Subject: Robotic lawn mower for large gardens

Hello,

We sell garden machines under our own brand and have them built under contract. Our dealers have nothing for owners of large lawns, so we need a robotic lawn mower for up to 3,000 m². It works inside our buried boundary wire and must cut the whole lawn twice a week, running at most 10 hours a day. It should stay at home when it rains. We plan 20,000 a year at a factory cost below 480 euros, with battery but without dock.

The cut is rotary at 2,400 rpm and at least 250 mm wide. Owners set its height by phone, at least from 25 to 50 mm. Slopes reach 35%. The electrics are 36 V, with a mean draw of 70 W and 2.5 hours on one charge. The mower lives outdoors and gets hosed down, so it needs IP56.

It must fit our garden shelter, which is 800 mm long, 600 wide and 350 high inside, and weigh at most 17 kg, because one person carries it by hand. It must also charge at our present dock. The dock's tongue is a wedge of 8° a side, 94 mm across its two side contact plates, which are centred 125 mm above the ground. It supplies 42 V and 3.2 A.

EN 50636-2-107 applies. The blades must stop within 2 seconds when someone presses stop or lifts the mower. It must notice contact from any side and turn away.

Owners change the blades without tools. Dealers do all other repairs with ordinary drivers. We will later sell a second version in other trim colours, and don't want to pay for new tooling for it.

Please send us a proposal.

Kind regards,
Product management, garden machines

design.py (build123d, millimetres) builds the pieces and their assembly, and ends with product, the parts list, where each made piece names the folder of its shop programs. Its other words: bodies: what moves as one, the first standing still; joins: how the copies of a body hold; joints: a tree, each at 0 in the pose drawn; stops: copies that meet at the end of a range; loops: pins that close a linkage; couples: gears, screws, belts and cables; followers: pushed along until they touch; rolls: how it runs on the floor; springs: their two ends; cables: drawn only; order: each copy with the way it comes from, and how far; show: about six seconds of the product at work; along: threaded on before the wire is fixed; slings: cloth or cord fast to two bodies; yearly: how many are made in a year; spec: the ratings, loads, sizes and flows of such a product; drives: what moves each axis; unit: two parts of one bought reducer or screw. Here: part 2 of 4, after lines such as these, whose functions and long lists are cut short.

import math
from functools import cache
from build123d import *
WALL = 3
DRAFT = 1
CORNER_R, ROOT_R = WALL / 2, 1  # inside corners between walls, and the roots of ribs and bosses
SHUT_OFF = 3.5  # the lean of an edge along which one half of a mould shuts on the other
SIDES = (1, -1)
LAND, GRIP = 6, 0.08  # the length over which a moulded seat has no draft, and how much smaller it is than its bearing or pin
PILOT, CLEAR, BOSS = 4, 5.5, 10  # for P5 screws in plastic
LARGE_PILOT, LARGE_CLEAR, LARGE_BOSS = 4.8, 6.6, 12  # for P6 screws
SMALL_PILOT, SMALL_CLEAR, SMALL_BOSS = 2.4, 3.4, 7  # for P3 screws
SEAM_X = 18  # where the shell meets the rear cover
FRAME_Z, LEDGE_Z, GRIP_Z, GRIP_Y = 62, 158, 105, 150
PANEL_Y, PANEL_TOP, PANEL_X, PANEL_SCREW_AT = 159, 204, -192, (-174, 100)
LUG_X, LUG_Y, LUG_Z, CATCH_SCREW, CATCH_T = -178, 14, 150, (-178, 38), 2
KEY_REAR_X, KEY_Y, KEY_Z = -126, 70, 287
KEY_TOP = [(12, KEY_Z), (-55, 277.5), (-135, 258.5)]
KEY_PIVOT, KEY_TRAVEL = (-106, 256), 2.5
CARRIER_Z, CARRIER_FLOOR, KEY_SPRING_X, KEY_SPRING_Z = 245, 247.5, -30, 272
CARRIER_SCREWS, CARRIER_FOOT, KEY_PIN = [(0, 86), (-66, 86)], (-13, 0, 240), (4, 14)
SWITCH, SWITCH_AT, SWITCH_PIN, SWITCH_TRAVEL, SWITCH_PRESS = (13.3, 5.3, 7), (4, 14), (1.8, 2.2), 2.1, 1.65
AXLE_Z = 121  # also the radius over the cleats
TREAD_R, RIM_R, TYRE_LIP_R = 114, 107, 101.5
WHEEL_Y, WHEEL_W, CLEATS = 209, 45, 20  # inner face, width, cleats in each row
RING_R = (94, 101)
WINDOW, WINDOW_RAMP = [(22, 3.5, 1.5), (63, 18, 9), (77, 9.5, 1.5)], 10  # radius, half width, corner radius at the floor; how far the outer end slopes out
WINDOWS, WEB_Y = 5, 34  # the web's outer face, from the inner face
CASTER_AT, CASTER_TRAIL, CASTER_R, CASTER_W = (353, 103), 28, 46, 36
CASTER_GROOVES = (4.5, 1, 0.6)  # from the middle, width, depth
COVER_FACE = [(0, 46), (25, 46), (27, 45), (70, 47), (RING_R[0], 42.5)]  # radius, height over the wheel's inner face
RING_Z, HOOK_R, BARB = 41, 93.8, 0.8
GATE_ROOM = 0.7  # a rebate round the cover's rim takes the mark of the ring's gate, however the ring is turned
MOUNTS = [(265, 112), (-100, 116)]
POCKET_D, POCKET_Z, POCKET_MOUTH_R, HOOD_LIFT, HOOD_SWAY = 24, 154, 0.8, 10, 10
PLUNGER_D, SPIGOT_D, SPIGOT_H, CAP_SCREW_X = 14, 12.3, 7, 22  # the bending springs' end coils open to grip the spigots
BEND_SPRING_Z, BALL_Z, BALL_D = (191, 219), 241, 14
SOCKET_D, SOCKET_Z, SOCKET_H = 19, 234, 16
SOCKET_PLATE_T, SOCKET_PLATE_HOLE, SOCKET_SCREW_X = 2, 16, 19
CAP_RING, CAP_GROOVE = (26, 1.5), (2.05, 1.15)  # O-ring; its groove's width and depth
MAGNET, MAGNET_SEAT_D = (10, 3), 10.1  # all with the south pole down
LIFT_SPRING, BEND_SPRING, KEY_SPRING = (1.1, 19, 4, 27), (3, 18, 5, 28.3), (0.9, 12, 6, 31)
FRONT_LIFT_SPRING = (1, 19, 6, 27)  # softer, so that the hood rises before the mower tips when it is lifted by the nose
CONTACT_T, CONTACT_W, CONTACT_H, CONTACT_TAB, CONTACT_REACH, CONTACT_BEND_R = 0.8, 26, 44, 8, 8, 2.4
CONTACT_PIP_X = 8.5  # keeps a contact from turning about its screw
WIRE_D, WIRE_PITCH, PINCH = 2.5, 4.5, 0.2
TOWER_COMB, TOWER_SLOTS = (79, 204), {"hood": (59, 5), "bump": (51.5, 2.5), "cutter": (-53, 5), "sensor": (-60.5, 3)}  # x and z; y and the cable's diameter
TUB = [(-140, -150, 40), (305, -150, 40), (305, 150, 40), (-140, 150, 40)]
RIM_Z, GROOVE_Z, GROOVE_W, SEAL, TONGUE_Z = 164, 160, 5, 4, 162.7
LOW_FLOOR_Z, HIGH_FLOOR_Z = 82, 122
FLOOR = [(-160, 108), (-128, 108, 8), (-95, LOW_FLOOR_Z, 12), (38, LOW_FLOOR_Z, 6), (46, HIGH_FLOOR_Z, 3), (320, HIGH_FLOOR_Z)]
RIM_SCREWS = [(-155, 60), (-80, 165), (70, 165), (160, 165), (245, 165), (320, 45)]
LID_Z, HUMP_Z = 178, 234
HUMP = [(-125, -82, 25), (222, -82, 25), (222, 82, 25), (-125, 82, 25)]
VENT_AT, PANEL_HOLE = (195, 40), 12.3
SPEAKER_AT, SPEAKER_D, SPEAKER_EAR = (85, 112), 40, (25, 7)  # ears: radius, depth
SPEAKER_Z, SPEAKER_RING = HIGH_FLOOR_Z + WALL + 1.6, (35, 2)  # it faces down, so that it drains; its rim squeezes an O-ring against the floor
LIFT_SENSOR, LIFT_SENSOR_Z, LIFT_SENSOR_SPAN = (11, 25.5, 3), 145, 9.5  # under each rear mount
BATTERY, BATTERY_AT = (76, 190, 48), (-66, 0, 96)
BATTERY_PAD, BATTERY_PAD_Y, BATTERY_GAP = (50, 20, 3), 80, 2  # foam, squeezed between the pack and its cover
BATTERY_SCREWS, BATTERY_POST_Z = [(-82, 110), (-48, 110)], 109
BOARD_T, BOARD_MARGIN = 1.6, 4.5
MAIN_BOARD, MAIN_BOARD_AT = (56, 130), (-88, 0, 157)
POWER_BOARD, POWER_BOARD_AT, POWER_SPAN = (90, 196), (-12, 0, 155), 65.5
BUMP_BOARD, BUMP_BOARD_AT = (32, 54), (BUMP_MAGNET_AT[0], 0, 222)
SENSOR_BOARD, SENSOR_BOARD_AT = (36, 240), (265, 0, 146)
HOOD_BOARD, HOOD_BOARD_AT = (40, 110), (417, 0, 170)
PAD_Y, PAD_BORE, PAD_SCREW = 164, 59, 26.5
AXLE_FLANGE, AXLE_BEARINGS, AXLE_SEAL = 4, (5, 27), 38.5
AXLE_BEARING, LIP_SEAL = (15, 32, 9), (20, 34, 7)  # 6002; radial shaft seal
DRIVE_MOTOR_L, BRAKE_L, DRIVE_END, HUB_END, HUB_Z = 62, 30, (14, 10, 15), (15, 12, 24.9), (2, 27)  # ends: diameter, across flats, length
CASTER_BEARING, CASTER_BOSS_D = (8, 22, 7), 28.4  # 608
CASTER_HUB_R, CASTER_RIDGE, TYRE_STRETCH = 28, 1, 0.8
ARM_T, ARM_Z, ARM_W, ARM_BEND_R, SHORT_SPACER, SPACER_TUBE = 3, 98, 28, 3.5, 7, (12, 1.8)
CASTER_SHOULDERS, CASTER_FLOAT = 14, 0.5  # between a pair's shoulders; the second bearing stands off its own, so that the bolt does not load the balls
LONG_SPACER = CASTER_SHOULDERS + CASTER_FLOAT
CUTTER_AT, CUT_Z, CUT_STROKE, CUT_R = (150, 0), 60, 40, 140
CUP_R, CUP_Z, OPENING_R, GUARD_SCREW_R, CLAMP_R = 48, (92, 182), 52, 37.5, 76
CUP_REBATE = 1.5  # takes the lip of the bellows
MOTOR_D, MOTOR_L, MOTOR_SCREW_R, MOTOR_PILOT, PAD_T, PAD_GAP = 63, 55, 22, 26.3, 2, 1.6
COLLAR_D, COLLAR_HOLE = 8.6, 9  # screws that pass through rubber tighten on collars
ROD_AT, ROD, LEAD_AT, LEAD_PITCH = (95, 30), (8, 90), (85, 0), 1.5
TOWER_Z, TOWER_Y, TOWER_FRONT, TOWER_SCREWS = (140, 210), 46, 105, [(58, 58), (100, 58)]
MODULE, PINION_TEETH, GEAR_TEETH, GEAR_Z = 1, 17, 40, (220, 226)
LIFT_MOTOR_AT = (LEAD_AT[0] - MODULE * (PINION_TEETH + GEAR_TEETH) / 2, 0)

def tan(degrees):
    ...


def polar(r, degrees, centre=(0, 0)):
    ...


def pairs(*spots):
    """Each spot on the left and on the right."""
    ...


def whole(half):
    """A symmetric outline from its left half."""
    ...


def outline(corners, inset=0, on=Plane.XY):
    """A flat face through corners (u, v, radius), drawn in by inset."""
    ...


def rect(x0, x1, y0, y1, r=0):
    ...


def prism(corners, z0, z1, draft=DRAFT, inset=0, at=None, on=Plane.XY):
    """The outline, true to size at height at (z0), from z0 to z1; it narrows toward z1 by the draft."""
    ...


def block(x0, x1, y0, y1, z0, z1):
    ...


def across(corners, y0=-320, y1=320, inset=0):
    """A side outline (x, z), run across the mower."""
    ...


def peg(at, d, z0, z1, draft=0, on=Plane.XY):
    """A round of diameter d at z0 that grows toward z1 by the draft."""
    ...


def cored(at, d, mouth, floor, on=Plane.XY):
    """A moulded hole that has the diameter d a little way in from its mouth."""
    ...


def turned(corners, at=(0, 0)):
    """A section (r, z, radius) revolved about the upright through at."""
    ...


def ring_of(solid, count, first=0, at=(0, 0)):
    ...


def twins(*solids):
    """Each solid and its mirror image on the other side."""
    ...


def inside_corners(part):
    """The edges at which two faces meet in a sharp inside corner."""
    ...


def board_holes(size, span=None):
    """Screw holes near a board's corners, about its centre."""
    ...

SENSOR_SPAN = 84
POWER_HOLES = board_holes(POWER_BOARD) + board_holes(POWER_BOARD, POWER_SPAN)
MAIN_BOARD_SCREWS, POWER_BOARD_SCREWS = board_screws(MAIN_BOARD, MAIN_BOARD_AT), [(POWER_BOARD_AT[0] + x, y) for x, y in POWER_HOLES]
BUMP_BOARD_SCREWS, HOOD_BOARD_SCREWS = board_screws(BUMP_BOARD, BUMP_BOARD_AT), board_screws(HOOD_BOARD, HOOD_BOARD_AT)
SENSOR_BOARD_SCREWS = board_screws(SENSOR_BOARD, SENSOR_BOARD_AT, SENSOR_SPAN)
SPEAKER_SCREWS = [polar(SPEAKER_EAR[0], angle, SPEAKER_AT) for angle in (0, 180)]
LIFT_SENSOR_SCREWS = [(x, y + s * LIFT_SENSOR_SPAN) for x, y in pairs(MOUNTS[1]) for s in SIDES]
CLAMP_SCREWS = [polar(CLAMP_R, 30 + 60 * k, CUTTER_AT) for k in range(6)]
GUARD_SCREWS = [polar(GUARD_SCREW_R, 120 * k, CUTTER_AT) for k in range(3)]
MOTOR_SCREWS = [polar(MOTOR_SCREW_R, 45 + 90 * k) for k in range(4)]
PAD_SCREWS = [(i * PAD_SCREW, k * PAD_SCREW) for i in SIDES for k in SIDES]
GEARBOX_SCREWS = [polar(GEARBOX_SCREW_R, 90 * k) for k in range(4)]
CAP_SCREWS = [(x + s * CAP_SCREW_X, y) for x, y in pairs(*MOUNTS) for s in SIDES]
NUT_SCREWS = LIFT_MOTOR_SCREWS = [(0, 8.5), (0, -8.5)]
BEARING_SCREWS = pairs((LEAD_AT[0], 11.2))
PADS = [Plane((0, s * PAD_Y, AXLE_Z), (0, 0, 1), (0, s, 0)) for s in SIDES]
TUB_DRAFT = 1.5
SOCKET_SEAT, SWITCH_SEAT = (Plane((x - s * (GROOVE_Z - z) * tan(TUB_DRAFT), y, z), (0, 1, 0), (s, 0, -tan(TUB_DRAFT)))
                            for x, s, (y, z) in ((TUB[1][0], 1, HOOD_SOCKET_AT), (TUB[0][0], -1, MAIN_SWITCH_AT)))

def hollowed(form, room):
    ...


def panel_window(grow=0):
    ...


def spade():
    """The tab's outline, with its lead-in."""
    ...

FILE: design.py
def make_charging_contact():
    """A sprung blade that hangs beside the funnel's wall; the origin is on top of its screw hole."""
    t, r, reach = CONTACT_T, CONTACT_BEND_R, CONTACT_REACH
    with BuildPart() as contact:
        with BuildSketch(Plane.YZ):
            add(outline([(-CONTACT_TAB, 0), (reach, 0, r + t), (reach, -CONTACT_H), (reach - t, -CONTACT_H), (reach - t, -t, r), (-CONTACT_TAB, -t)]))
        extrude(amount=CONTACT_W / 2, both=True)
        add(prism(spade(), -t, 0, 0))
        add([peg((s * CONTACT_PIP_X, 0), SMALL_CLEAR, -2, 1) for s in (-1, 0, 1)], mode=Mode.SUBTRACT)
    return contact.part


PANEL_FACE = [(PANEL_X, 55, 300), (PANEL_X + 9.9, 170)]


def panel_room():
    """The room behind the panel, and a notch for the keypad's lead"""
    with BuildPart() as room:
        add(prism(whole([*PANEL_FACE, (-110, 170)]), 150, PANEL_TOP - 2.5, inset=2.5, at=PANEL_TOP))
        fillet(room.edges().group_by(Axis.Z)[-1], CORNER_R)
        add(prism(rect(-200, -186, -4, 4), 150, LEDGE_Z + 17, 3))
    return room.part


def make_rear_panel():
    with BuildPart() as panel:
        add(prism(whole([*PANEL_FACE, (PANEL_SCREW_AT[0] + 8, 170)]), LEDGE_Z + 1, PANEL_TOP, at=PANEL_TOP))
        add(panel_window(), mode=Mode.INTERSECT)
        add([panel_room(), *(peg(at, CLEAR, 195, 210) for at in pairs(PANEL_SCREW_AT))], mode=Mode.SUBTRACT)
    return panel.part


def key_arc(drop, y):
    """All under the stop key's curved top."""
    (x0, z0), _, (x1, z1) = KEY_TOP
    spots = [Vector(x, -y, z - drop) for x, z in KEY_TOP]
    corners = [spots[2], Vector(x1, -y, 235 - drop), Vector(40, -y, 235 - drop), Vector(40, -y, z0 - drop), spots[0]]
    return Solid.extrude(Face(Wire([Edge.make_three_point_arc(*spots), *(Edge.make_line(a, b) for a, b in zip(corners, corners[1:]))])), (0, 2 * y, 0))


KEY_FINGER_Z = CARRIER_FLOOR + (7 - KEY_PIVOT[0]) * tan(KEY_TRAVEL) + 0.1
SWITCH_TOP = CARRIER_FLOOR + SWITCH[2]
KEY_BAR_Z = SWITCH_TOP + SWITCH_PIN[1] - SWITCH_PRESS + (1 - KEY_PIVOT[0]) * tan(KEY_TRAVEL)  # the bar that presses both switches


def key_pin_holes(d, y0, y1):
    return [peg(KEY_PIVOT, d, s * y0, s * y1, 0, Plane.XZ) for s in SIDES]


def key_skirt(y0, y1):
    """The rib along the key's side and the ear for its hinge, as seen from the side."""
    x, z = KEY_PIVOT
    rib = prism(rect(KEY_REAR_X + 5, 8.5, -200, 200), 290, 250, SHUT_OFF).cut(key_arc(WALL + 7, 210))
    return rib.fuse(prism(rect(x - 6, x + 6, -200, 200), z - 5, 280, -SHUT_OFF)) & prism(rect(-140, 30, y0, y1), 250, 289, -0.6)


@cache
def stop_key_bodies():
    x, z = KEY_PIVOT
    with BuildPart() as form:
        add(prism(rect(KEY_REAR_X, SEAM_X + 7, -KEY_Y, KEY_Y, 6), 236, 295, 0.6, at=270))
        add(key_arc(0, 80), mode=Mode.INTERSECT)
    with BuildPart() as room:
        add(key_arc(WALL, 90))
        add(twins(key_skirt(KEY_Y - 1.7, KEY_Y + 2), prism(rect(x - 5, x + 5, KEY_Y - 3, KEY_Y - 1), z - 5, 280, -0.6)), mode=Mode.SUBTRACT)
        ribs = [prism(rect(u - 0.9, u + 0.9, 1 - KEY_Y, KEY_Y - 1), 250, 290, -0.6) for u in (KEY_REAR_X + 9.5, 0)]
        add([rib.cut(key_arc(WALL + 7, 90)) for rib in ribs], mode=Mode.SUBTRACT)
        add([peg((0, 0), 13.5, KEY_FINGER_Z, 290, 0.6), prism(rect(-0.9, 0.9, -SWITCH_AT[1] - 4, SWITCH_AT[1] + 4), 250, 290, -0.6) & block(-5, 5, -30, 30, KEY_BAR_Z, 290)], mode=Mode.SUBTRACT)
        add(peg((0, 0), 9.5, KEY_FINGER_Z - 1, 291, -0.6) & key_arc(WALL, 90))
        seat = peg((KEY_SPRING_X, 0), 13, KEY_SPRING_Z, 290, 0.6).fuse(peg((KEY_SPRING_X, 0), 9.8, KEY_SPRING_Z, KEY_SPRING_Z - 4, -3))
        add(seat.cut(peg((KEY_SPRING_X, 0), 6.5, KEY_SPRING_Z - 5, 291, -0.6)), mode=Mode.SUBTRACT)
    return form.part, room.part


def make_stop_key():
    with BuildPart() as key:
        add(hollowed(*stop_key_bodies()))
        fillet(inside_corners(key.part).filter_by(lambda edge: edge.length > 15 and abs(edge.center().Z - KEY_SPRING_Z) > 0.1), 0.8)  # all but the spring's seat
        add(key_pin_holes(KEY_PIN[0] + 0.2, KEY_Y - 7, KEY_Y + 1), mode=Mode.SUBTRACT)
    return key.part


def switch_taper(at):
    """A switch's hooks narrow toward their tips, and so does the pin of the mould between them."""
    x, y = at
    return prism(rect(x - 1.6, x + 3.6, y - 10, y + 10), CARRIER_Z, SWITCH_TOP + 2, SHUT_OFF, at=SWITCH_TOP)


def switch_window(at):
    """The opening under a switch through which the mould forms the barbs of its two hooks."""
    x, y = at
    return prism(rect(x - 6, x + 6, y - SWITCH[1] / 2 - 0.1, y + SWITCH[1] / 2 + 0.1), CARRIER_Z, SWITCH_TOP + 0.1, at=SWITCH_TOP) & switch_taper(at)


def switch_holder(at):
    """Two hooks at a switch's sides, and a low wall at each of its ends."""
    (x, y), length, half = at, SWITCH[0], SWITCH[1] / 2
    hooks = prism(rect(x - 6, x + 6, y - half - 1.6, y + half + 1.6), CARRIER_FLOOR - 1, SWITCH_TOP + 1.8, 0.6) & switch_taper(at)
    mouth = [(y + s * u, z) for s in SIDES for u, z in ((half - 0.5, SWITCH_TOP), (half - 0.5, SWITCH_TOP + 0.5), (half + 0.5, SWITCH_TOP + 2.2))[::s]]
    ends = [prism(rect(x + s * (length / 2 + 0.9) - 0.8, x + s * (length / 2 + 0.9) + 0.8, y - half, y + half), CARRIER_FLOOR - 1, CARRIER_FLOOR + 2) for s in SIDES]
    return [hooks.cut(prism(mouth, x - 5, x + 5, 0, on=Plane.YZ)), *ends]


def key_carrier_body():
    floor, (x, z), foot = CARRIER_FLOOR, KEY_PIVOT, CARRIER_FOOT[2]
    with BuildPart() as carrier:
        add(twins(prism(rect(KEY_REAR_X + 9, SEAM_X - 2, KEY_Y + 0.6, KEY_Y + 4.4), CARRIER_Z + 1, 290, 0.8)))
        add(key_arc(WALL + 0.5, 90), mode=Mode.INTERSECT)
        add(prism(rect(KEY_REAR_X + 2, SEAM_X - 0.5, -KEY_Y - 6, KEY_Y + 6, 1), CARRIER_Z, floor, 0))
        add([prism(rect(u - 7, u + 7, -v - 7, v + 7, 6), CARRIER_Z, floor, 0) for u, v in [*CARRIER_SCREWS, (x, KEY_Y + 6)]])
        add(twins(prism(rect(x - 4.5, x + 4.5, KEY_Y + 7.2, KEY_Y + 10.2), floor - 1, z + 4.5)))  # a second seat for each hinge pin
        add(prism(rect(KEY_SPRING_X + 8, KEY_SPRING_X + 10, -KEY_Y - 3, KEY_Y + 3), floor - 1, floor + 10, 0.6))
        add(peg(CARRIER_FOOT, BOSS + 4, foot, CARRIER_Z + 1, DRAFT))  # lands on the lid under a hard push
        add(peg(CARRIER_FOOT, BOSS, foot + 2, floor + 1, 0.6), mode=Mode.SUBTRACT)
        fillet(inside_corners(carrier.part), 1.2)
        add([peg((KEY_SPRING_X, 0), 9.8, floor, floor + 4, -3), *(solid for at in pairs(SWITCH_AT) for solid in switch_holder(at))])
        add([switch_window(at) for at in pairs(SWITCH_AT)], mode=Mode.SUBTRACT)
        add([peg(at, CLEAR, 240, 250) for at in pairs(*CARRIER_SCREWS)] + [peg((KEY_SPRING_X, 0), 5.5, 240, 255, -DRAFT)], mode=Mode.SUBTRACT)
    return carrier.part


KEY_PIN_SEAT = KEY_PIN[0]  # the pin's grooves throw up ridges that grip in it


def make_key_carrier():
    """The black tray whose cheeks show under the stop key."""
    with BuildPart() as carrier:
        add(key_carrier_body())
        add(key_pin_holes(KEY_PIN_SEAT, KEY_Y - 1, KEY_Y + 12), mode=Mode.SUBTRACT)
    return carrier.part


# ---- Sealed chassis

def tub_body(inset):
    with BuildPart() as body:
        add(prism(TUB, RIM_Z + inset, 70, TUB_DRAFT, inset, at=GROOVE_Z))
        add(across([*FLOOR, (320, 200), (-160, 200)], inset=inset), mode=Mode.INTERSECT)
        fillet(body.edges(Select.NEW), CORNER_R + WALL - inset)
    return body.part


def rim_band(inner, outer, z0, z1, draft=0):
    """A band round the tub's rim, from inner to outer beyond its wall."""
    return prism(TUB, z0, z1, draft, -outer).cut(prism(TUB, z0, z1, -draft, -inner))


def rim_ear(at, width, z0, z1, draft=0):
    """A lug from the rim out to one of its screws."""
    x, y = at
    toward = math.copysign(90, y) if abs(y) > TUB[2][1] else 0 if x > 0 else 180
    return prism([(-13, -width / 2), (width / 2, -width / 2, 0.45 * width), (width / 2, width / 2, 0.45 * width), (-13, width / 2)],
                 z0, z1, draft, on=Plane(Pos(x, y) * Rot(0, 0, toward)))


def caster_bore(at):
    low = ARM_Z + ARM_T + SHORT_SPACER
    d, w = CASTER_BEARING[1] - GRIP, CASTER_BEARING[2]
    high = low + w + CASTER_SHOULDERS
    return turned([(0, low - 1), (d / 2 + 0.8, low - 1), (d / 2, low + w - LAND), (d / 2, low + w), (d / 2 - 1.25, low + w), (d / 2 - 1.05, high), (d / 2, high),
                   (d / 2, high + LAND), (d / 2 + 0.3, high + w + 1), (d / 2 + 0.7, RIM_Z - 3), (d / 2 + 0.7, RIM_Z + 1), (0, RIM_Z + 1)], at)


def lower_housing_body():
    floor, (cx, cy) = HIGH_FLOOR_Z + WALL, CASTER_AT
    seat, r = CUP_Z[1] - WALL - CUT_STROKE, ROD[0] / 2 + 0.03
    posts = [(pairs(*TOWER_SCREWS), floor, TOWER_Z[0], BOSS, PILOT, 0), (SENSOR_BOARD_SCREWS, floor, SENSOR_BOARD_AT[2], SMALL_BOSS, SMALL_PILOT, 2),
             (pairs(*BATTERY_SCREWS), LOW_FLOOR_Z + WALL, BATTERY_POST_Z, LARGE_BOSS, LARGE_PILOT, 0), (SPEAKER_SCREWS, floor, SPEAKER_Z + SPEAKER_EAR[1], SMALL_BOSS, SMALL_PILOT, 0.5)]
    with BuildPart() as tub:
        add([tub_body(0), prism(TUB, RIM_Z, GROOVE_Z - WALL, DRAFT, -GROOVE_W - 2.5)])
        fillet(inside_corners(tub.part), CORNER_R)
        # outriggers for the casters, outside the seal
        add(twins(prism([(290, cy - 25), (cx, cy - 13), (cx, cy + 13), (285, cy + 25)], RIM_Z, RIM_Z - WALL, 0),
                  peg(CASTER_AT, CASTER_BOSS_D, RIM_Z, ARM_Z + ARM_T + SHORT_SPACER, -0.6)))
        fillet(inside_corners(tub.part), CORNER_R)
        add(twins(*(prism(rect(300, cx - 6, cy + k * 7 - 1.7, cy + k * 7 + 1.7), RIM_Z - 1, floor + 4, 0.6) for k in SIDES)))
        fillet(inside_corners(tub.part), ROOT_R)
        # the lug that the hood's catch lifts
        add([prism(rect(LUG_X, TUB[0][0], -LUG_Y, LUG_Y, 3), RIM_Z, RIM_Z - WALL, 0),
             prism(rect(LUG_X + 1.5, TUB[0][0] + 2, -11.3, 11.3, 3), RIM_Z - 1, LUG_Z, 0.6).cut(prism(rect(LUG_X + 4.1, TUB[0][0] + 6, -8.7, 8.7, 1.5), RIM_Z - 1, LUG_Z, -0.6))])
        fillet(inside_corners(tub.part), ROOT_R)
        add([rim_ear(at, LARGE_BOSS + 3, RIM_Z, RIM_Z - WALL) for at in pairs(*RIM_SCREWS)])
        add([peg(at, LARGE_BOSS, RIM_Z, RIM_Z - 25.5, -0.6) for at in pairs(*RIM_SCREWS)])
        fillet(inside_corners(tub.part), 0.7)
        # pads for the wheel drives
        for pad in PADS:
            add([peg((0, 0), PAD_BORE + 8, 0, -17, 0.6, pad), *(peg(at, BOSS - 0.5, 0, -17, 0.6, pad) for at in PAD_SCREWS)])
        fillet(inside_corners(tub.part), 0.7)
        add(tub_body(WALL), mode=Mode.SUBTRACT)
        # ribs, rims and posts on the floor
        add([peg(CUTTER_AT, 2 * OPENING_R + 5, floor + 6, floor - 1, DRAFT), *(peg(at, BOSS - 1, floor + 12.5, floor - 1, DRAFT) for at in CLAMP_SCREWS)])
        add([peg(at, 2 * r + 5, seat, floor - 1, 0.8) for at in pairs(ROD_AT)])
        fillet(inside_corners(tub.part), 0.6)
        add([prism(rect(-86, -30, y - 1.2, y + 1.2), LOW_FLOOR_Z + 2, BATTERY_AT[2]) for y in (-80, -30, 30, 80)])
        add([prism(rect(232.8, 235.2, -147.5, 147.5), floor - 1, floor + 8), *twins(prism(rect(290.8, 293.2, 15, 125), floor - 1, floor + 8))])
        add([peg(at, boss - 1, top, foot - 1, 0.6) for spots, foot, top, boss, _, _ in posts for at in spots])
        add(peg(SPEAKER_AT, SPEAKER_D + 5, SPEAKER_Z + 2, floor - 1, DRAFT).cut(peg(SPEAKER_AT, SPEAKER_D + 0.2, floor, SPEAKER_Z + 3, DRAFT)))
        fillet(inside_corners(tub.part), ROOT_R)
        add(rim_band(0, GROOVE_W, GROOVE_Z, RIM_Z + 1, -2), mode=Mode.SUBTRACT)
        fillet(inside_corners(tub.part), (GROOVE_W - SEAL) / 2)
        add([cored(at, pilot, top, foot + left) for spots, foot, top, _, pilot, left in posts for at in spots], mode=Mode.SUBTRACT)
        add([turned([(0, floor), (r, floor), (r, floor + LAND), (r + 0.07, seat - 0.8), (r + 0.5, seat), (0, seat)], at) for at in pairs(ROD_AT)], mode=Mode.SUBTRACT)
        add([peg(at, 8.5, HIGH_FLOOR_Z - 1, floor + 1) for at in (SPEAKER_AT, *(polar(11, 60 * k, SPEAKER_AT) for k in range(6)))], mode=Mode.SUBTRACT)
        add([peg(CUTTER_AT, 2 * OPENING_R, HIGH_FLOOR_Z - 1, floor + 7, DRAFT), *(caster_bore(at) for at in pairs(CASTER_AT))], mode=Mode.SUBTRACT)
        add([cored(at, PILOT, HIGH_FLOOR_Z, floor + 10) for at in CLAMP_SCREWS], mode=Mode.SUBTRACT)
        add([cored(at, LARGE_PILOT, RIM_Z, RIM_Z - 23) for at in pairs(*RIM_SCREWS)], mode=Mode.SUBTRACT)
        for pad in PADS:
            add([peg((0, 0), PAD_BORE, 1, -22, -0.6, pad), *(cored(at, PILOT, 0, -14, pad) for at in PAD_SCREWS)], mode=Mode.SUBTRACT)
    return tub.part


def make_lower_housing():
    with BuildPart() as tub:
        add(lower_housing_body())
        add([peg((0, 0), PANEL_HOLE, 1, -WALL - 1, 0, seat) for seat in (SOCKET_SEAT, SWITCH_SEAT)], mode=Mode.SUBTRACT)
    return tub.part


def make_rim_seal():
    with BuildPart() as seal:
        add(rim_band((GROOVE_W - SEAL) / 2, (GROOVE_W + SEAL) / 2, GROOVE_Z, GROOVE_Z + SEAL))
    return seal.part


def lid_body(inset):
    with BuildPart() as body:
        add(prism(TUB, TONGUE_Z - inset, LID_Z - inset, 2, inset - (GROOVE_W + WALL) / 2, at=TONGUE_Z))
        fillet(body.edges().group_by(Axis.Z)[-1], 5 - inset)
        add(prism(HUMP, LID_Z - inset - 1, HUMP_Z - inset, 2, inset, at=LID_Z))
        fillet(body.edges().group_by(Axis.Z)[-1], 6 - inset)
        fillet(inside_corners(body.part), CORNER_R + inset)
    return body.part


def make_upper_housing():
    """No lead runs to the lid, so that it lifts straight off."""
    under, ceiling = LID_Z - WALL, HUMP_Z - WALL
    with BuildPart() as lid:
        add(lid_body(0))
        add([rim_ear(at, LARGE_BOSS + 3, RIM_Z, RIM_Z + WALL) for at in pairs(*RIM_SCREWS)])
        add(lid_body(WALL), mode=Mode.SUBTRACT)
        add([peg(at, POCKET_D + 6, POCKET_Z - WALL, under + 1, DRAFT) for at in pairs(*MOUNTS)])
        fillet(lid.edges().group_by(Axis.Z)[0], CORNER_R + WALL)
        add([peg(at, BOSS - 1, LID_Z - 16.5, under + 1, DRAFT) for at in CAP_SCREWS])
        add(peg(LIFT_MOTOR_AT, 10, GEAR_Z[1] + 1.5, ceiling + 1, 0.6).cut(cored(LIFT_MOTOR_AT, 6, GEAR_Z[1] + 1.5, ceiling)))  # keeps the lift pinion on its shaft
        fillet(inside_corners(lid.part), 0.8)
        add([peg(at, POCKET_D, POCKET_Z, LID_Z + 1, 0.6) for at in pairs(*MOUNTS)], mode=Mode.SUBTRACT)
        fillet(lid.edges(Select.NEW).filter_by_position(Axis.Z, LID_Z, LID_Z), POCKET_MOUTH_R)
        fillet(inside_corners(lid.part), CORNER_R)
        add([cored(at, PILOT, LID_Z, LID_Z - 14) for at in CAP_SCREWS], mode=Mode.SUBTRACT)
        add([peg(at, LARGE_CLEAR, RIM_Z - 1, RIM_Z + 4) for at in pairs(*RIM_SCREWS)], mode=Mode.SUBTRACT)
        add(peg(VENT_AT, PANEL_HOLE, ceiling - 1, HUMP_Z + 1), mode=Mode.SUBTRACT)
    return lid.part


BATTERY_TOP, STRAP_Y = BATTERY_AT[2] + BATTERY[2] + BATTERY_GAP, BATTERY[1] / 2 + 0.5
SENSOR_WING = rect(MOUNTS[1][0] - 7.5, MOUNTS[1][0] + 7.5, STRAP_Y + 0.3, MOUNTS[1][1] + 15)
STRAP_X = SENSOR_WING[1][0] - (BATTERY_TOP - LIFT_SENSOR_Z + WALL) * tan(SHUT_OFF), BATTERY_AT[0] + 34  # its rear edge meets the wing's
BOARD_PLATE = whole([(-120, 74, 5), (SENSOR_WING[0][0], 74), (SENSOR_WING[0][0], STRAP_Y + 2.5), (SENSOR_WING[1][0], STRAP_Y + 2.5), (SENSOR_WING[1][0], STRAP_Y - 0.5),
                     (18, STRAP_Y - 0.5), (22, STRAP_Y + 2.5), (35, STRAP_Y + 2.5, 6)])


def strap_side():
    """The cover's legs narrow toward their feet, so that the mould can shut along their edges."""
    return prism(rect(*STRAP_X, -200, 200), BATTERY_TOP, BATTERY_POST_Z, SHUT_OFF)


def make_battery_cover():
    """Clamps the battery, and carries the main board, the power board and the rear lift sensors."""
    length, x, top, y = BATTERY[0], BATTERY_AT[0], BATTERY_TOP, STRAP_Y
    with BuildPart() as cover:
        add(prism(rect(x - 40, x + 40, -y - WALL, y + WALL), BATTERY_POST_Z, top, at=top))
        add(prism(rect(x - 25, x + 33, -BATTERY_SCREWS[0][1] - 8, BATTERY_SCREWS[0][1] + 8, 4), BATTERY_POST_Z, BATTERY_POST_Z + WALL, 0))
        add(strap_side(), mode=Mode.INTERSECT)
        add(prism(rect(*STRAP_X, -y - WALL, y + WALL), top, top + WALL))
        add(prism(rect(x - 60, x + 60, -y, y), BATTERY_POST_Z - 1, top, at=top), mode=Mode.SUBTRACT)
        fillet(inside_corners(cover.part), CORNER_R)
        add(prism(BOARD_PLATE, top, top + WALL, 0))
        add([prism(rect(x + s * (length / 2 + 1.6) - 1.2, x + s * (length / 2 + 1.6) + 1.2, -45, 45), top + 1, top - 8) for s in SIDES])
        posts = [(at, board_at[2]) for screws, board_at in ((MAIN_BOARD_SCREWS, MAIN_BOARD_AT), (POWER_BOARD_SCREWS, POWER_BOARD_AT)) for at in screws]
        add([peg(at, SMALL_BOSS - 1, level, top + 2, 0.6) for at, level in posts])
        fillet(inside_corners(cover.part).filter_by(Plane.XY).filter_by_position(Axis.Y, 1 - y, y - 1).filter_by(lambda edge: edge.length > 2), 0.8)
        add([cored(at, SMALL_PILOT, level, level - 7.2) for at, level in posts], mode=Mode.SUBTRACT)
        wing = prism(SENSOR_WING, LIFT_SENSOR_Z - WALL, LIFT_SENSOR_Z, 0)
        add(twins(wing, block(SENSOR_WING[0][0], SENSOR_WING[1][0], y + 0.3, y + 2.5, LIFT_SENSOR_Z - 1, top + 1)))
        add([peg(at, SMALL_BOSS - 1, LIFT_SENSOR_Z - 6, LIFT_SENSOR_Z - 1, DRAFT) for at in LIFT_SENSOR_SCREWS])
        add([cored(at, SMALL_PILOT, LIFT_SENSOR_Z, LIFT_SENSOR_Z - 7) for at in LIFT_SENSOR_SCREWS], mode=Mode.SUBTRACT)
        add([peg(at, LARGE_CLEAR, 100, 120) for at in pairs(*BATTERY_SCREWS)], mode=Mode.SUBTRACT)
    return cover.part


def make_battery_pad():
    length, width, t = BATTERY_PAD
    with BuildPart() as pad:
        with BuildSketch():
            RectangleRounded(length, width, 2)
        extrude(amount=t)
    return pad.part


def board(size, holes):
    with BuildPart() as bare:
        with BuildSketch():
            RectangleRounded(*size, 2)
            with Locations(*holes):
                Circle(1.6, mode=Mode.SUBTRACT)
        extrude(amount=BOARD_T)
    return bare.part


def make_main_board():
    return board(MAIN_BOARD, board_holes(MAIN_BOARD))


def make_power_board():
    return board(POWER_BOARD, POWER_HOLES)


def make_bump_board():
    return board(BUMP_BOARD, board_holes(BUMP_BOARD))


def make_sensor_board():
    return board(SENSOR_BOARD, board_holes(SENSOR_BOARD, SENSOR_SPAN))


def make_hood_board():
    return board(HOOD_BOARD, board_holes(HOOD_BOARD))

# ---- Hood mounts, each about its own upright

def round_piece(corners):
    with BuildPart() as piece:
        with BuildSketch(Plane.XZ):
            add(outline(corners))
        revolve(axis=Axis.Z)
    return piece.part


def make_plunger():
    """Rises with the hood, and takes its magnet away from the sensor under the pocket."""
    z, r, top = POCKET_Z, PLUNGER_D / 2, BEND_SPRING_Z[0]
    return round_piece([(MAGNET_SEAT_D / 2, z), (POCKET_D / 2 - 0.4, z, CORNER_R), (POCKET_D / 2 - 0.4, z + WALL), (r, z + WALL), (r - 0.25, top), (SPIGOT_D / 2, top),
                        (SPIGOT_D / 2, top + LAND), (SPIGOT_D / 2 - 0.6, top + SPIGOT_H), (0, top + SPIGOT_H), (0, top + SPIGOT_H - 2), (3.7, top + SPIGOT_H - 2),
                        (4.2, z + MAGNET[1]), (MAGNET_SEAT_D / 2, z + MAGNET[1])])


CAP_TOP, CAP_COLLAR_D = LID_Z + 10, 20


def flange_plan(screw_x, waist):
    """A lozenge with a screw at each end."""
    return whole([(-screw_x - 6.5, 5, 3), (0, waist, waist - 3), (screw_x + 6.5, 5, 3)])


def make_mount_cap():
    stop, groove = POCKET_Z + WALL + HOOD_LIFT, CAP_RING[0] / 2 - 0.1
    with BuildPart() as cap:
        add(prism(flange_plan(CAP_SCREW_X, 19.5), LID_Z, LID_Z + WALL, 0))
        add(peg((0, 0), CAP_COLLAR_D, LID_Z + WALL, CAP_TOP, -0.6))
        fillet(inside_corners(cap.part), ROOT_R)
        add(peg((0, 0), POCKET_D - 0.1, LID_Z, stop, -DRAFT))
        fillet(inside_corners(cap.part), POCKET_MOUTH_R)
        add([peg((0, 0), LIFT_SPRING[1] + 1, LID_Z, stop - 1, 0.6), turned(rect(groove, groove + CAP_GROOVE[0], LID_Z - 1, LID_Z + CAP_GROOVE[1]))], mode=Mode.SUBTRACT)
        fillet(inside_corners(cap.part), 0.45)  # the spring's seat and the O-ring's groove
        add([peg((0, 0), PLUNGER_D + 0.1, LID_Z - 1, CAP_TOP + 1, -0.5), *(peg((s * CAP_SCREW_X, 0), CLEAR, LID_Z - 1, LID_Z + 4) for s in SIDES)], mode=Mode.SUBTRACT)
    return cap.part


STUD_FLANGE_D = 20


def make_ball_stud():
    z = BEND_SPRING_Z[1]
    with BuildPart() as stud:
        add(turned([(0, z - SPIGOT_H), (SPIGOT_D / 2 - 0.6, z - SPIGOT_H), (SPIGOT_D / 2, z - LAND), (SPIGOT_D / 2, z), (STUD_FLANGE_D / 2, z), (STUD_FLANGE_D / 2, z + WALL - 0.4),
                    (4.8, z + WALL), (4.6, BALL_Z - 2), (0, BALL_Z - 2)]))
        with Locations((0, 0, BALL_Z)):
            Sphere(BALL_D / 2)
        add(peg((0, 0), 6.4, z - SPIGOT_H - 1, BALL_Z + 3.5, -0.6), mode=Mode.SUBTRACT)
    return stud.part


def make_mount_socket():
    with BuildPart() as socket:
        add(peg((0, 0), SOCKET_D + 0.2, SOCKET_Z, SOCKET_Z + SOCKET_H, -0.6))
        with Locations((0, 0, BALL_Z)):
            Sphere(BALL_D / 2, mode=Mode.SUBTRACT)
        add(turned([(0, SOCKET_Z - 1), (8, SOCKET_Z - 1), (6.3, BALL_Z - 4), (6.3, BALL_Z), (0, BALL_Z)]), mode=Mode.SUBTRACT)
        add(peg((0, 0), 7, BALL_Z, SOCKET_Z + SOCKET_H + 1), mode=Mode.SUBTRACT)  # lets the air out, and clears the ball's gate
    return socket.part


SOCKET_PLATE = flange_plan(SOCKET_SCREW_X, 15)


def make_socket_plate():
    with BuildPart() as plate:
        extrude(outline(SOCKET_PLATE), SOCKET_PLATE_T, dir=(0, 0, 1))
        add([peg((0, 0), SOCKET_PLATE_HOLE, -1, 3), *(peg((s * SOCKET_SCREW_X, 0), CLEAR, -1, 3) for s in SIDES)], mode=Mode.SUBTRACT)
    return plate.part


def folds(line, wall):
    """The section of a rubber wall that zigzags along line (r, z), which is its inner face."""
    inner = [Vector(*p) for p in line]
    ways = [(b - a).normalized() for a, b in zip(inner, inner[1:])]
    outward = [Vector(w.Y, -w.X) for w in ways]
    mitres = [outward[0], *((a + b) / (1 + a.dot(b)) for a, b in zip(outward, outward[1:])), outward[-1]]
    outer = [(p.X + m.X * wall, p.Y + m.Y * wall) for p, m in zip(inner, mitres)]
    return [(*p, 0.5 if 1 < k < len(line) - 2 else 0) for face in (line, outer[::-1]) for k, p in enumerate(face)]


BOOT = [*((CAP_COLLAR_D / 2 - 0.52, z) for z in (LID_Z + WALL + ROOT_R, CAP_TOP + 0.5)), *((14 if k % 2 else 10, CAP_TOP + 1 + k * 2.9) for k in range(1, 10)),
        *((STUD_FLANGE_D / 2 - r, BEND_SPRING_Z[1] + z) for r, z in ((0.5, -0.5), (0.5, WALL - 0.4), (2.5, WALL - 0.2)))]


def make_mount_boot():
    """Stretched over the cap's collar, and hung by its lip on the stud's flange."""
    return round_piece(folds(BOOT, 1.3))


def coil(spring, length):
    wire, outside = spring[:2]
    with BuildPart() as tube:
        with BuildSketch():
            Circle(outside / 2)
            Circle(outside / 2 - wire, mode=Mode.SUBTRACT)
        extrude(amount=length)
    return tube.part


LIFT_SPRING_L, BEND_SPRING_L, KEY_SPRING_L = LID_Z - POCKET_Z - WALL, BEND_SPRING_Z[1] - BEND_SPRING_Z[0], KEY_SPRING_Z - CARRIER_FLOOR


def make_front_lift_spring():
    return coil(FRONT_LIFT_SPRING, LIFT_SPRING_L)


def make_rear_lift_spring():
    return coil(LIFT_SPRING, LIFT_SPRING_L)


def make_bending_spring():
    return coil(BEND_SPRING, BEND_SPRING_L)


def make_key_spring():
    return coil(KEY_SPRING, KEY_SPRING_L)


# ---- Wheel drives and wheels, each along Z, which points outward

def flats(end, z0, z1, play=0):
    """A round with two flats."""
    d, across_flats = end[0] + play, end[1] + play
    return peg((0, 0), d, z0, z1) & block(-across_flats / 2, across_flats / 2, -d, d, min(z0, z1), max(z0, z1))


HUB_SEAT = WHEEL_Y - PAD_Y + HUB_Z[0]  # where the wheel's hub meets the shaft's collar


def make_axle_housing():
    (_, d, w), (inner, outer), end = AXLE_BEARING, AXLE_BEARINGS, AXLE_SEAL + LIP_SEAL[2]
    r, seal, half = (d - GRIP) / 2, LIP_SEAL[1] / 2, PAD_SCREW + 7.5
    with BuildPart() as housing:
        add(prism(rect(-half, half, -half, half, 7), 0, AXLE_FLANGE))
        add(peg((0, 0), 39, AXLE_FLANGE, end, -0.7))
        rib = Solid.make_loft([outline(rect(18, reach, -t, t), on=Plane.XY.offset(z)).outer_wire() for reach, t, z in ((34, 1.3, AXLE_FLANGE), (21, 0.9, 34))], ruled=True)
        add(ring_of(rib, 8, 22.5))
        fillet(inside_corners(housing.part), 1.2)  # as much as the gearbox's screws leave room for
        add(turned([(0, -1), (r + 1, -1), (r + 0.1, 0.6), (r, inner + w - LAND), (r, inner + w), (r - 1.2, inner + w), (r - 1, outer), (r, outer), (r, outer + LAND),
                    (r + 0.3, AXLE_SEAL), (seal - 0.12, AXLE_SEAL), (seal + 0.1, end - 0.6), (seal + 0.5, end + 0.4), (0, end + 0.4)]), mode=Mode.SUBTRACT)
        add(turned([(29.9, -1), (32.6, -1), (32.6, 1.5, 0.4), (29.9, 1.5, 0.4)]), mode=Mode.SUBTRACT)  # for an O-ring 60 x 2
        add([peg(at, CLEAR, -1, 5) for at in PAD_SCREWS] + [peg(at, 4.5, -1, 5) for at in GEARBOX_SCREWS], mode=Mode.SUBTRACT)
    return housing.part


SHAFT_START, SHAFT_END, CLIP_T, CLIP_GROOVE_D = -DRIVE_END[2] + 2, HUB_SEAT + HUB_END[2], 1, 14.3
SHOULDER_Z, SEAL_LEAD_IN = AXLE_BEARINGS[1] + AXLE_BEARING[2], 2.8  # a cone of 20 degrees opens the lip of the seal, to DIN 3760
SHAFT = [(DRIVE_END[0] / 2 - 0.6, SHAFT_START), (DRIVE_END[0] / 2, SHAFT_START + 0.6), (DRIVE_END[0] / 2, 2), (7.2, 2), (7.5, 2.5),
         (7.5, SHOULDER_Z), (LIP_SEAL[0] / 2 - 1, SHOULDER_Z), (LIP_SEAL[0] / 2, SHOULDER_Z + SEAL_LEAD_IN), (LIP_SEAL[0] / 2, HUB_SEAT - 1), (LIP_SEAL[0] / 2 - 0.5, HUB_SEAT),
         (HUB_END[0] / 2, HUB_SEAT), (HUB_END[0] / 2, SHAFT_END - 0.6), (HUB_END[0] / 2 - 0.6, SHAFT_END)]
WHEEL_THREAD, WHEEL_BORE = 14, 18


def make_wheel_shaft():
    with BuildPart() as shaft:
        add(turned([(0, SHAFT_START), *SHAFT, (0, SHAFT_END)]))
        add(turned([(CLIP_GROOVE_D / 2, AXLE_BEARINGS[0] - CLIP_T - 0.1), (9, AXLE_BEARINGS[0] - CLIP_T - 0.1), (9, AXLE_BEARINGS[0]), (CLIP_GROOVE_D / 2, AXLE_BEARINGS[0])]), mode=Mode.SUBTRACT)  # DIN 471
        for s in SIDES:
            add([block(s * DRIVE_END[1] / 2, s * 12, -12, 12, SHAFT_START - 1, 1.5), block(s * HUB_END[1] / 2, s * 12, -12, 12, HUB_SEAT + 0.5, SHAFT_END + 1)], mode=Mode.SUBTRACT)
        add([peg((0, 0), 6, SHAFT_END, SHAFT_END - WHEEL_THREAD), peg((0, 0), 5, SHAFT_END, SHAFT_END - WHEEL_BORE)], mode=Mode.SUBTRACT)
    return shaft.part


RIM_W = WHEEL_W - 3


def rim_face():
    """The rim's outside, on which the tyre is moulded."""
    return [(RIM_R - 0.3, 0), (RIM_R, WEB_Y - WALL), (RIM_R - 0.12, RIM_W)]


def make_wheel():
    (z0, z1), under, r = HUB_Z, WEB_Y - WALL, CORNER_R
    with BuildPart() as wheel:
        add(turned([(0, z0), (10.2, z0), (10.45, z1 - WALL), (19.4, z1 - WALL, r + WALL), (19.6, under), (RIM_R - 3.3, under), (RIM_R - 2.9, 0), *rim_face(),
                    (RIM_R - 2.9, RIM_W), (RIM_R - 3, WEB_Y, r), (16.8, WEB_Y, 2 * r), (16.6, z1, r), (0, z1)]))
        fillet(inside_corners(wheel.part), r)
        add(ring_of(prism(rect(9, RIM_R - 2, -1.1, 1.1), under + 0.5, 10, 0.6).cut(peg((0, 0), 37, z1 - 1, WEB_Y)), 10, 18))
        fillet(inside_corners(wheel.part), ROOT_R)
        add([flats(HUB_END, z0 - 1, z1 + 1, 0.1), turned([(0, z0 - 1), (9.1, z0 - 1), (7.6, z0 + 0.5), (0, z0 + 0.5)])], mode=Mode.SUBTRACT)
        add(ring_of(prism(rect(HOOK_R - 4, HOOK_R + 0.15, -7, 7, 0.8), WEB_Y - 4, WEB_Y + 1, 0), WINDOWS, 180 / WINDOWS), mode=Mode.SUBTRACT)
    return wheel.part


def make_tyre():
    mid = WHEEL_W / 2
    with BuildPart() as tyre:
        add(turned([*rim_face(), (TYRE_LIP_R, RIM_W), (TYRE_LIP_R, WHEEL_W), (TREAD_R - 4.5, WHEEL_W), (TREAD_R - 4, WHEEL_W - 2), (TREAD_R - 0.5, WHEEL_W - 2.5),
                    (TREAD_R, mid), (TREAD_R - 0.5, 0)]))
        cleat = whole([(TREAD_R - 5.5, 3.2), (TREAD_R - 1, 2.8), (AXLE_Z, 1.1)])
        add(ring_of(prism(cleat, mid, WHEEL_W, 0.6), CLEATS) + ring_of(prism(cleat, mid, 0, 0.6), CLEATS, 180 / CLEATS))
    return tyre.part


def window(grow, z0=WEB_Y, z1=49):
    rise = lambda z: grow + (z - WEB_Y) * tan(18)
    corners = lambda z: whole([*WINDOW[:-1], (WINDOW[-1][0] + 0.4 * grow + WINDOW_RAMP * (z - WEB_Y) / (z1 - WEB_Y), *WINDOW[-1][1:])])
    return Solid.make_loft([outline(corners(z), -rise(z), Plane.XY.offset(z)).outer_wire() for z in (z0, z1)], ruled=True)


def hook_taper():
    """A hook narrows toward its tip, and so does the pin of the mould that forms its barb."""
    return prism(rect(85, HOOK_R + 3, -6, 6), 42, 20, SHUT_OFF, at=RING_Z - 2.5)


def make_wheel_cover():
    under, (inner, outer) = WEB_Y - WALL, RING_R
    seat = [(inner, RING_Z, 0.7), (outer - 3.2, RING_Z), (outer - 2.5, RING_Z - GATE_ROOM), (outer - 0.5, RING_Z - GATE_ROOM)]
    with BuildPart() as cover:
        add(turned([*COVER_FACE, *seat, (outer - 0.5, RING_Z - 2.5), (inner - 1.8, RING_Z - 2.5), (inner - 2, 40.4, ROOT_R), (70, 44.6, 20), (27, 42.8, 20), (0, 43.5)]))
        add([wall & turned([*COVER_FACE, (inner, 20), (0, 20)]).translate((0, 0, -1)) for wall in ring_of(window(2), WINDOWS)])
        fillet(inside_corners(cover.part).filter_by_position(Axis.Z, 40, 44.9), ROOT_R)
        add(ring_of(window(0, WEB_Y - 1), WINDOWS), mode=Mode.SUBTRACT)
        add(ring_of(prism(rect(HOOK_R - 0.3, HOOK_R + 3, -7, 7), 36, 46, 0), WINDOWS, 180 / WINDOWS), mode=Mode.SUBTRACT)  # open over each barb
        hook = [(HOOK_R - 4.5, 41.5), (HOOK_R - 2.3, 39.8, 1.5), (HOOK_R - 1.7, under - 4), (HOOK_R - 0.6, under - 4), (HOOK_R + BARB, under - 1), (HOOK_R + BARB, under), (HOOK_R, under), (HOOK_R - 0.3, 41.5)]
        add(ring_of(across(hook, -7, 7) & hook_taper(), WINDOWS, 180 / WINDOWS))
    return cover.part


def make_wheel_ring():
    r0, r1 = RING_R[0] + 0.1, RING_R[1]
    return round_piece([(r0, RING_Z, 0.7), (r1, RING_Z), (r1 - 0.2, RING_Z + 4, 1.5), (r0 + 2.5, RING_Z + 4, 2), (r0 + 0.05, RING_Z + 1.8)])


# ---- Casters

ARM_Y = CASTER_W / 2 + SHORT_SPACER  # the arm's face toward the wheel


ARM_HOLE, ARM_TOP = 8.4, [(ARM_W / 2, 13, 10), (-ARM_W / 2, 13, 10)]


def arm_leg():
    """The arm's side outline (x, z), from under its bend down round the axle."""
    top, half = ARM_Z - ARM_BEND_R, ARM_W / 2
    return [(half, top), (half, top - 20, 12), (-CASTER_TRAIL + 6, CASTER_R - 13, 10), (-CASTER_TRAIL - 13, CASTER_R - 13, 9), (-CASTER_TRAIL - 13, CASTER_R + 6, 10), (-half, top - 16, 12), (-half, top)]


def make_left_caster_arm():
    half, r, top = ARM_W / 2, ARM_BEND_R, ARM_Z + ARM_T
    with BuildPart() as arm:
        with BuildSketch(Plane.YZ):
            add(outline([(-ARM_Y + r, top), (-ARM_Y - ARM_T, top, r + ARM_T - 0.001), (-ARM_Y - ARM_T, ARM_Z - r), (-ARM_Y, ARM_Z - r), (-ARM_Y, ARM_Z, r - 0.001), (-ARM_Y + r, ARM_Z)]))
        extrude(amount=half, both=True)
        add(prism([(-half, -ARM_Y + r), (half, -ARM_Y + r), *ARM_TOP], ARM_Z, top, 0))
        add(across(arm_leg(), -ARM_Y - ARM_T, -ARM_Y))
        add([peg((0, 0), ARM_HOLE, 90, 110), peg((-CASTER_TRAIL, CASTER_R), ARM_HOLE, 10, 40, 0, Plane.XZ)], mode=Mode.SUBTRACT)
    return arm.part


def make_right_caster_arm():
    with BuildPart() as arm:
        add(make_left_caster_arm().mirror(Plane.XZ))
    return arm.part


def caster_rim(r):
    """The seat of a caster's tyre, with the ridge that keeps it on."""
    z = CASTER_W / 2
    half = [(r - 0.2, z), (r, 1.3), (r + CASTER_RIDGE, 0.5)]
    return [*((u, -v) for u, v in half), *half[::-1]]


def make_caster_hub():
    (_, d, w), z, rim = CASTER_BEARING, CASTER_W / 2, CASTER_HUB_R
    r, outer = (d - GRIP) / 2, -z + w + CASTER_SHOULDERS
    return round_piece([(r + 0.5, -z), (r + 2.7, -z), (r + 3.1, z - WALL, CORNER_R), (rim - 3, z - WALL, CORNER_R), (rim - 2.6, -z), *caster_rim(rim),
                        (r + 0.6, z), (r + 0.2, outer + w + 1), (r, outer + LAND), (r, outer), (r - 1.05, outer), (r - 1.25, -z + w), (r, -z + w), (r, -z + w - LAND)])


def make_caster_tyre():
    z = CASTER_W / 2
    offset, width, depth = CASTER_GROOVES
    with BuildPart() as tyre:
        add(turned([(CASTER_R - 1, -z, 9), (CASTER_R + 0.04, 0, 14), (CASTER_R - 1, z, 9), *caster_rim(CASTER_HUB_R - TYRE_STRETCH)[::-1]]))
        add([turned([(CASTER_R - 0.2 - depth, s * offset), (CASTER_R + depth, s * offset - width), (CASTER_R + depth, s * offset + width)]) for s in SIDES], mode=Mode.SUBTRACT)
    return tyre.part


def spacer(length):
    d, wall = SPACER_TUBE
    return round_piece(rect(d / 2 - wall, d / 2, 0, length))


def make_short_spacer():
    return spacer(SHORT_SPACER)


def make_long_spacer():
    return spacer(LONG_SPACER)


def make_dust_cap():
    r = CASTER_BEARING[1] / 2 + 1
    return round_piece([(0, 0), (r - 1.8, 0), (r - 1.7, -4), (r - 0.7, -4), (r, -3), (r, 0), (14, 0), (14, 1), (13, 1.8), (0, 1.8)])


# ---- Cutter and lift

ROD_BORE = ROD[0] + 0.1


def motor_cup_body():
    (z0, z1), (x, y), cx = CUP_Z, ROD_AT, CUTTER_AT[0]
    lean = (z1 - z0) * tan(DRAFT)
    with BuildPart() as cup:
        add(turned([(0, z0), (44.5, z0), (44.5, z0 + CUP_REBATE), (CUP_R, z0 + CUP_REBATE), (CUP_R + lean, z1 - WALL), (CUP_R + 5, z1 - WALL), (CUP_R + 5, z1), (0, z1)], CUTTER_AT))
        add(prism(whole([(LEAD_AT[0] - 11, 14, 6), (x - 8, y + 9, 6), (cx - 10, CUP_R + 3)]), z1 - WALL, z1, 0))
        add([peg(at, ROD[0] + 5, TOWER_Z[1], z1, 0.6) for at in pairs(ROD_AT)])
        gusset = Solid.make_loft([outline(rect(5, reach, -t, t), on=Plane(Pos(x, y, z) * Rot(0, 0, 30))).outer_wire() for reach, t, z in ((34, 1.3, z1), (7, 1, TOWER_Z[1] - 3))], ruled=True)
        add(twins(gusset))
        add([peg((LEAD_AT[0], at[1]), SMALL_BOSS - 1, z1 - 9, z1 - 1, DRAFT) for at in NUT_SCREWS])
        add(turned([(0, z0 + WALL), (CUP_R - 4, z0 + WALL), (CUP_R - WALL, z0 + 4.5), (CUP_R - WALL + lean, z1 + 0.5), (0, z1 + 0.5)], CUTTER_AT), mode=Mode.SUBTRACT)
        add([peg(at, BOSS - 1, z0 + 16.5, z0 + 2, DRAFT) for at in GUARD_SCREWS])
        add([peg((cx + u, v), COLLAR_D, z0 + WALL, z0 + WALL + PAD_GAP, -DRAFT) for u, v in MOTOR_SCREWS])
        add([cored(at, PILOT, z0, z0 + 14) for at in GUARD_SCREWS], mode=Mode.SUBTRACT)
        add([peg(CUTTER_AT, MOTOR_PILOT, z0 - 1, z0 + 4), *(peg((cx + u, v), CLEAR, z0 - 1, z0 + 6) for u, v in MOTOR_SCREWS)], mode=Mode.SUBTRACT)
        add([peg(LEAD_AT, 9, z1 - 4, z1 + 1), *(cored((LEAD_AT[0], at[1]), SMALL_PILOT, z1, z1 - 10) for at in NUT_SCREWS)], mode=Mode.SUBTRACT)
    return cup.part


def make_motor_cup():
    """Carries the cutting motor, and slides on the two rods."""
    with BuildPart() as cup:
        add(motor_cup_body())
        add([peg(at, ROD_BORE, CUP_Z[1] - 4, TOWER_Z[1] + 1) for at in pairs(ROD_AT)], mode=Mode.SUBTRACT)
    return cup.part


def make_motor_pad():
    with BuildPart() as pad:
        with BuildSketch():
            Circle(MOTOR_D / 2)
            Circle(MOTOR_PILOT / 2, mode=Mode.SUBTRACT)
            with Locations(*MOTOR_SCREWS):
                Circle(COLLAR_HOLE / 2, mode=Mode.SUBTRACT)
        extrude(amount=PAD_T)
    return pad.part


LEAD_BEARING = (5, 16, 5)  # 625
GEAR_SEAT = TOWER_Z[1] + WALL + LEAD_BEARING[2]


def tower_body(inset=0):
    """Back, sides and roof of the lift tower, run on past its mouth."""
    with BuildPart() as body:
        add(prism(rect(39, 170, -TOWER_Y, TOWER_Y, 7), TOWER_Z[0] - inset, TOWER_Z[1] + WALL - inset, inset=inset, at=TOWER_Z[1]))
        fillet(body.edges().group_by(Axis.Z)[-1], CORNER_R + WALL - inset)
    return body.part


def tower_mouth():
    """The tower is open toward the motor cup."""
    return prism(rect(TOWER_FRONT, 250, -TOWER_Y - 1, TOWER_Y + 1), TOWER_Z[0] - 1, TOWER_Z[1], SHUT_OFF, at=TOWER_Z[1])


SHELF_X, SHELF_Y = BUMP_BOARD_AT[0] + BUMP_BOARD[0] / 2 + 2, BUMP_BOARD[1] / 2 + 2
TOWER_ROOF = whole([(30, 70), (TOWER_FRONT, 70), (TOWER_FRONT, SHELF_Y, 6), (SHELF_X, SHELF_Y, 4)])  # it runs out into a shelf


def make_lift_tower():
    (foot, z), rod_top, (u, level) = TOWER_Z, HIGH_FLOOR_Z + WALL + ROD[1], TOWER_COMB
    with BuildPart() as stand:
        add(tower_body())
        add(prism(rect(48, 108, -TOWER_SCREWS[0][1] - 8.5, TOWER_SCREWS[0][1] + 8.5, 6), foot, foot + WALL, 0))
        fillet(inside_corners(stand.part).filter_by(Plane.XY), CORNER_R)
        add(twins(prism(rect(u - 1.7, u + 1.7, TOWER_Y - 2, TOWER_SCREWS[0][1] + 6.8), foot + 1, level + 3, 0.6)))
        fillet(inside_corners(stand.part).filter_by_position(Axis.X, u - 2, u + 2), ROOT_R)
        add([tower_body(WALL), tower_mouth(), block(TOWER_FRONT - 1, 180, -50, 50, z - 3, z + 4).cut(prism(TOWER_ROOF, z - 4, z + 5, 0)), block(120, 180, -50, 50, foot - 1, z)], mode=Mode.SUBTRACT)
        add([peg(LEAD_AT, LEAD_BEARING[1] + 5, GEAR_SEAT, z + 2, DRAFT), *(peg(at, ROD[0] + 5, rod_top + 2.5, z + 2, DRAFT) for at in pairs(ROD_AT))])
        add([peg(at, SMALL_BOSS - 1, GEAR_SEAT, z + 2, DRAFT) for at in BEARING_SCREWS])
        # a ribbed shelf holds the bump board under the lid
        add(twins(prism(rect(ROD_AT[0], SHELF_X - 3, 14.5, 16.5), z + 2, GEAR_SEAT)))
        add([peg(at, SMALL_BOSS - 1, BUMP_BOARD_AT[2], z + 2, 0.6) for at in BUMP_BOARD_SCREWS])
        fillet(inside_corners(stand.part).filter_by_position(Axis.Z, z + WALL, GEAR_SEAT), ROOT_R)
        add([cored(at, SMALL_PILOT, BUMP_BOARD_AT[2], z + WALL + 0.5) for at in BUMP_BOARD_SCREWS], mode=Mode.SUBTRACT)
        add([peg(LEAD_AT, LEAD_BEARING[1] - GRIP, z + WALL, z + 9), peg(LEAD_AT, 13, z - 1, z + 4), peg(LIFT_MOTOR_AT, 7.1, z - 1, z + 4)], mode=Mode.SUBTRACT)
        add([cored(at, SMALL_PILOT, GEAR_SEAT, z - 1) for at in BEARING_SCREWS], mode=Mode.SUBTRACT)
        add([prism(rect(u - 3, u + 3, v - (d - PINCH) / 2, v + (d - PINCH) / 2), level - d / 2, level + 6, -0.6) for v, d in TOWER_SLOTS.values()], mode=Mode.SUBTRACT)
        (x, y), r = ROD_AT, ROD_BORE / 2
        add([peg(ROD_AT, ROD_BORE, z - 1, rod_top + 0.3), prism(rect(x - r, x + r, -y - r - 0.4, -y + r + 0.4, r - 0.1), z - 1, rod_top + 0.3, 0)], mode=Mode.SUBTRACT)  # a hole and a slot
        add([peg(at, CLEAR, foot - 1, foot + 4) for at in pairs(*TOWER_SCREWS)], mode=Mode.SUBTRACT)
        add([peg((LIFT_MOTOR_AT[0], y), SMALL_CLEAR, z - 1, z + 4) for _, y in LIFT_MOTOR_SCREWS], mode=Mode.SUBTRACT)
    return stand.part


def gear_face(teeth, backlash=0.15):
    """Involute teeth of 20 degrees, the first on +X."""
    pitch = MODULE * teeth / 2
    base, root, tip = pitch * math.cos(math.radians(20)), pitch - 1.25 * MODULE, pitch + MODULE
    involute = lambda r: math.sqrt(max(r * r / base ** 2 - 1, 0)) - math.acos(min(base / r, 1))
    half = lambda r: math.degrees((math.pi * MODULE - backlash) / (4 * pitch) + involute(pitch) - involute(r))
    start, edges = max(base, root), []
    for k in range(teeth):
        spot = lambda r, s, k=k: polar(r, 360 * k / teeth + s * half(r))
        rising, falling = ([spot(r, s) for r in (start, (start + tip) / 2, tip)][::-s] for s in (-1, 1))
        edges += [Edge.make_three_point_arc(*rising), Edge.make_line(rising[-1], falling[0]), Edge.make_three_point_arc(*falling)]
        gap = [falling[-1], *([spot(root, 1), spot(root, -1, k + 1)] if root < base else []), spot(start, -1, k + 1)]
        edges += [Edge.make_line(a, b) for a, b in zip(gap, gap[1:])]
    return Face(Wire(edges))


def d_shaft(d, flat, z0, z1):
    """A round with one flat, toward +X."""
    return peg((0, 0), d, z0, z1) & block(-d, flat - d / 2, -d, d, z0, z1)


def make_lift_gear():
    z0, z1 = GEAR_Z
    with BuildPart() as gear:
        extrude(gear_face(GEAR_TEETH).translate((0, 0, z0)), z1 - z0, dir=(0, 0, 1))
        add(turned([(4.2, z0 - 1), (16.6, z0 - 1), (16.4, z1 - 2.5), (4.3, z1 - 2.5)]), mode=Mode.SUBTRACT)
        add(peg((0, 0), 8.2, GEAR_SEAT, z1 - 1, DRAFT))
        add(d_shaft(LEAD_BEARING[0] + 0.05, 4.45, GEAR_SEAT - 1, z1 + 1), mode=Mode.SUBTRACT)
    return gear.part


def make_lift_pinion():
    z0, z1 = GEAR_Z[0] - 0.5, GEAR_Z[1] + 0.5
    with BuildPart() as pinion:
        extrude(gear_face(PINION_TEETH).translate((0, 0, z0)), z1 - z0, dir=(0, 0, 1))
        add(turned([(3.8, z0 - 1), (5.8, z0 - 1), (5.6, z1 - 3), (4, z1 - 3)]), mode=Mode.SUBTRACT)
        add(d_shaft(3.92, 3.42, z0 - 1, z1 + 1), mode=Mode.SUBTRACT)
    return pinion.part


BELLOWS_FLANGE = 1.6  # as clamped
# The flange and the lip each seal with a half-round bead; beside it they are thinner than their gaps, and leave it room
BEAD_R, BEAD_ROOM, FLANGE_BEAD_R, LIP_BEAD_R = 0.8, 0.2, 69.5, 46.2
PLEATS = [(52 if k % 2 else 63, CUP_Z[0] + 1.2 + 2.7 * (k + 1)) for k in range(9)]  # 95 long unfolded, for 68 at the lowest cut
PLEAT_T, PLEAT_R = 4.2, 0.4  # the wall is measured radially


def make_bellows():
    z0, z1 = CUP_Z[0], HIGH_FLOOR_Z - BELLOWS_FLANGE
    lip, flange = z0 + CUP_REBATE - BEAD_ROOM, HIGH_FLOOR_Z - BEAD_ROOM
    with BuildPart() as bellows:
        add(turned([(50, z0), (54, z0), *((r + PLEAT_T, z, PLEAT_R) for r, z in PLEATS), (54 + PLEAT_T, z1), (54 + PLEAT_T, z1 + 1), (54, z1 + 1), (54, z1),
                    *((r, z, PLEAT_R) for r, z in PLEATS[::-1]), (50, lip)], CUTTER_AT))
        add(turned([(44.7, z0), (52, z0), (52, lip), (44.7, lip)], CUTTER_AT))
        add(turned([(54, z1), (CLAMP_R + 7, z1), (CLAMP_R + 7, flange), (54, flange)], CUTTER_AT))
        for r, z in ((LIP_BEAD_R, lip), (FLANGE_BEAD_R, flange)):
            with Locations((*CUTTER_AT, z)):
                Torus(r, BEAD_R)
        add([peg(at, COLLAR_HOLE, z1 - 1, z1 + 3) for at in CLAMP_SCREWS], mode=Mode.SUBTRACT)
    return bellows.part
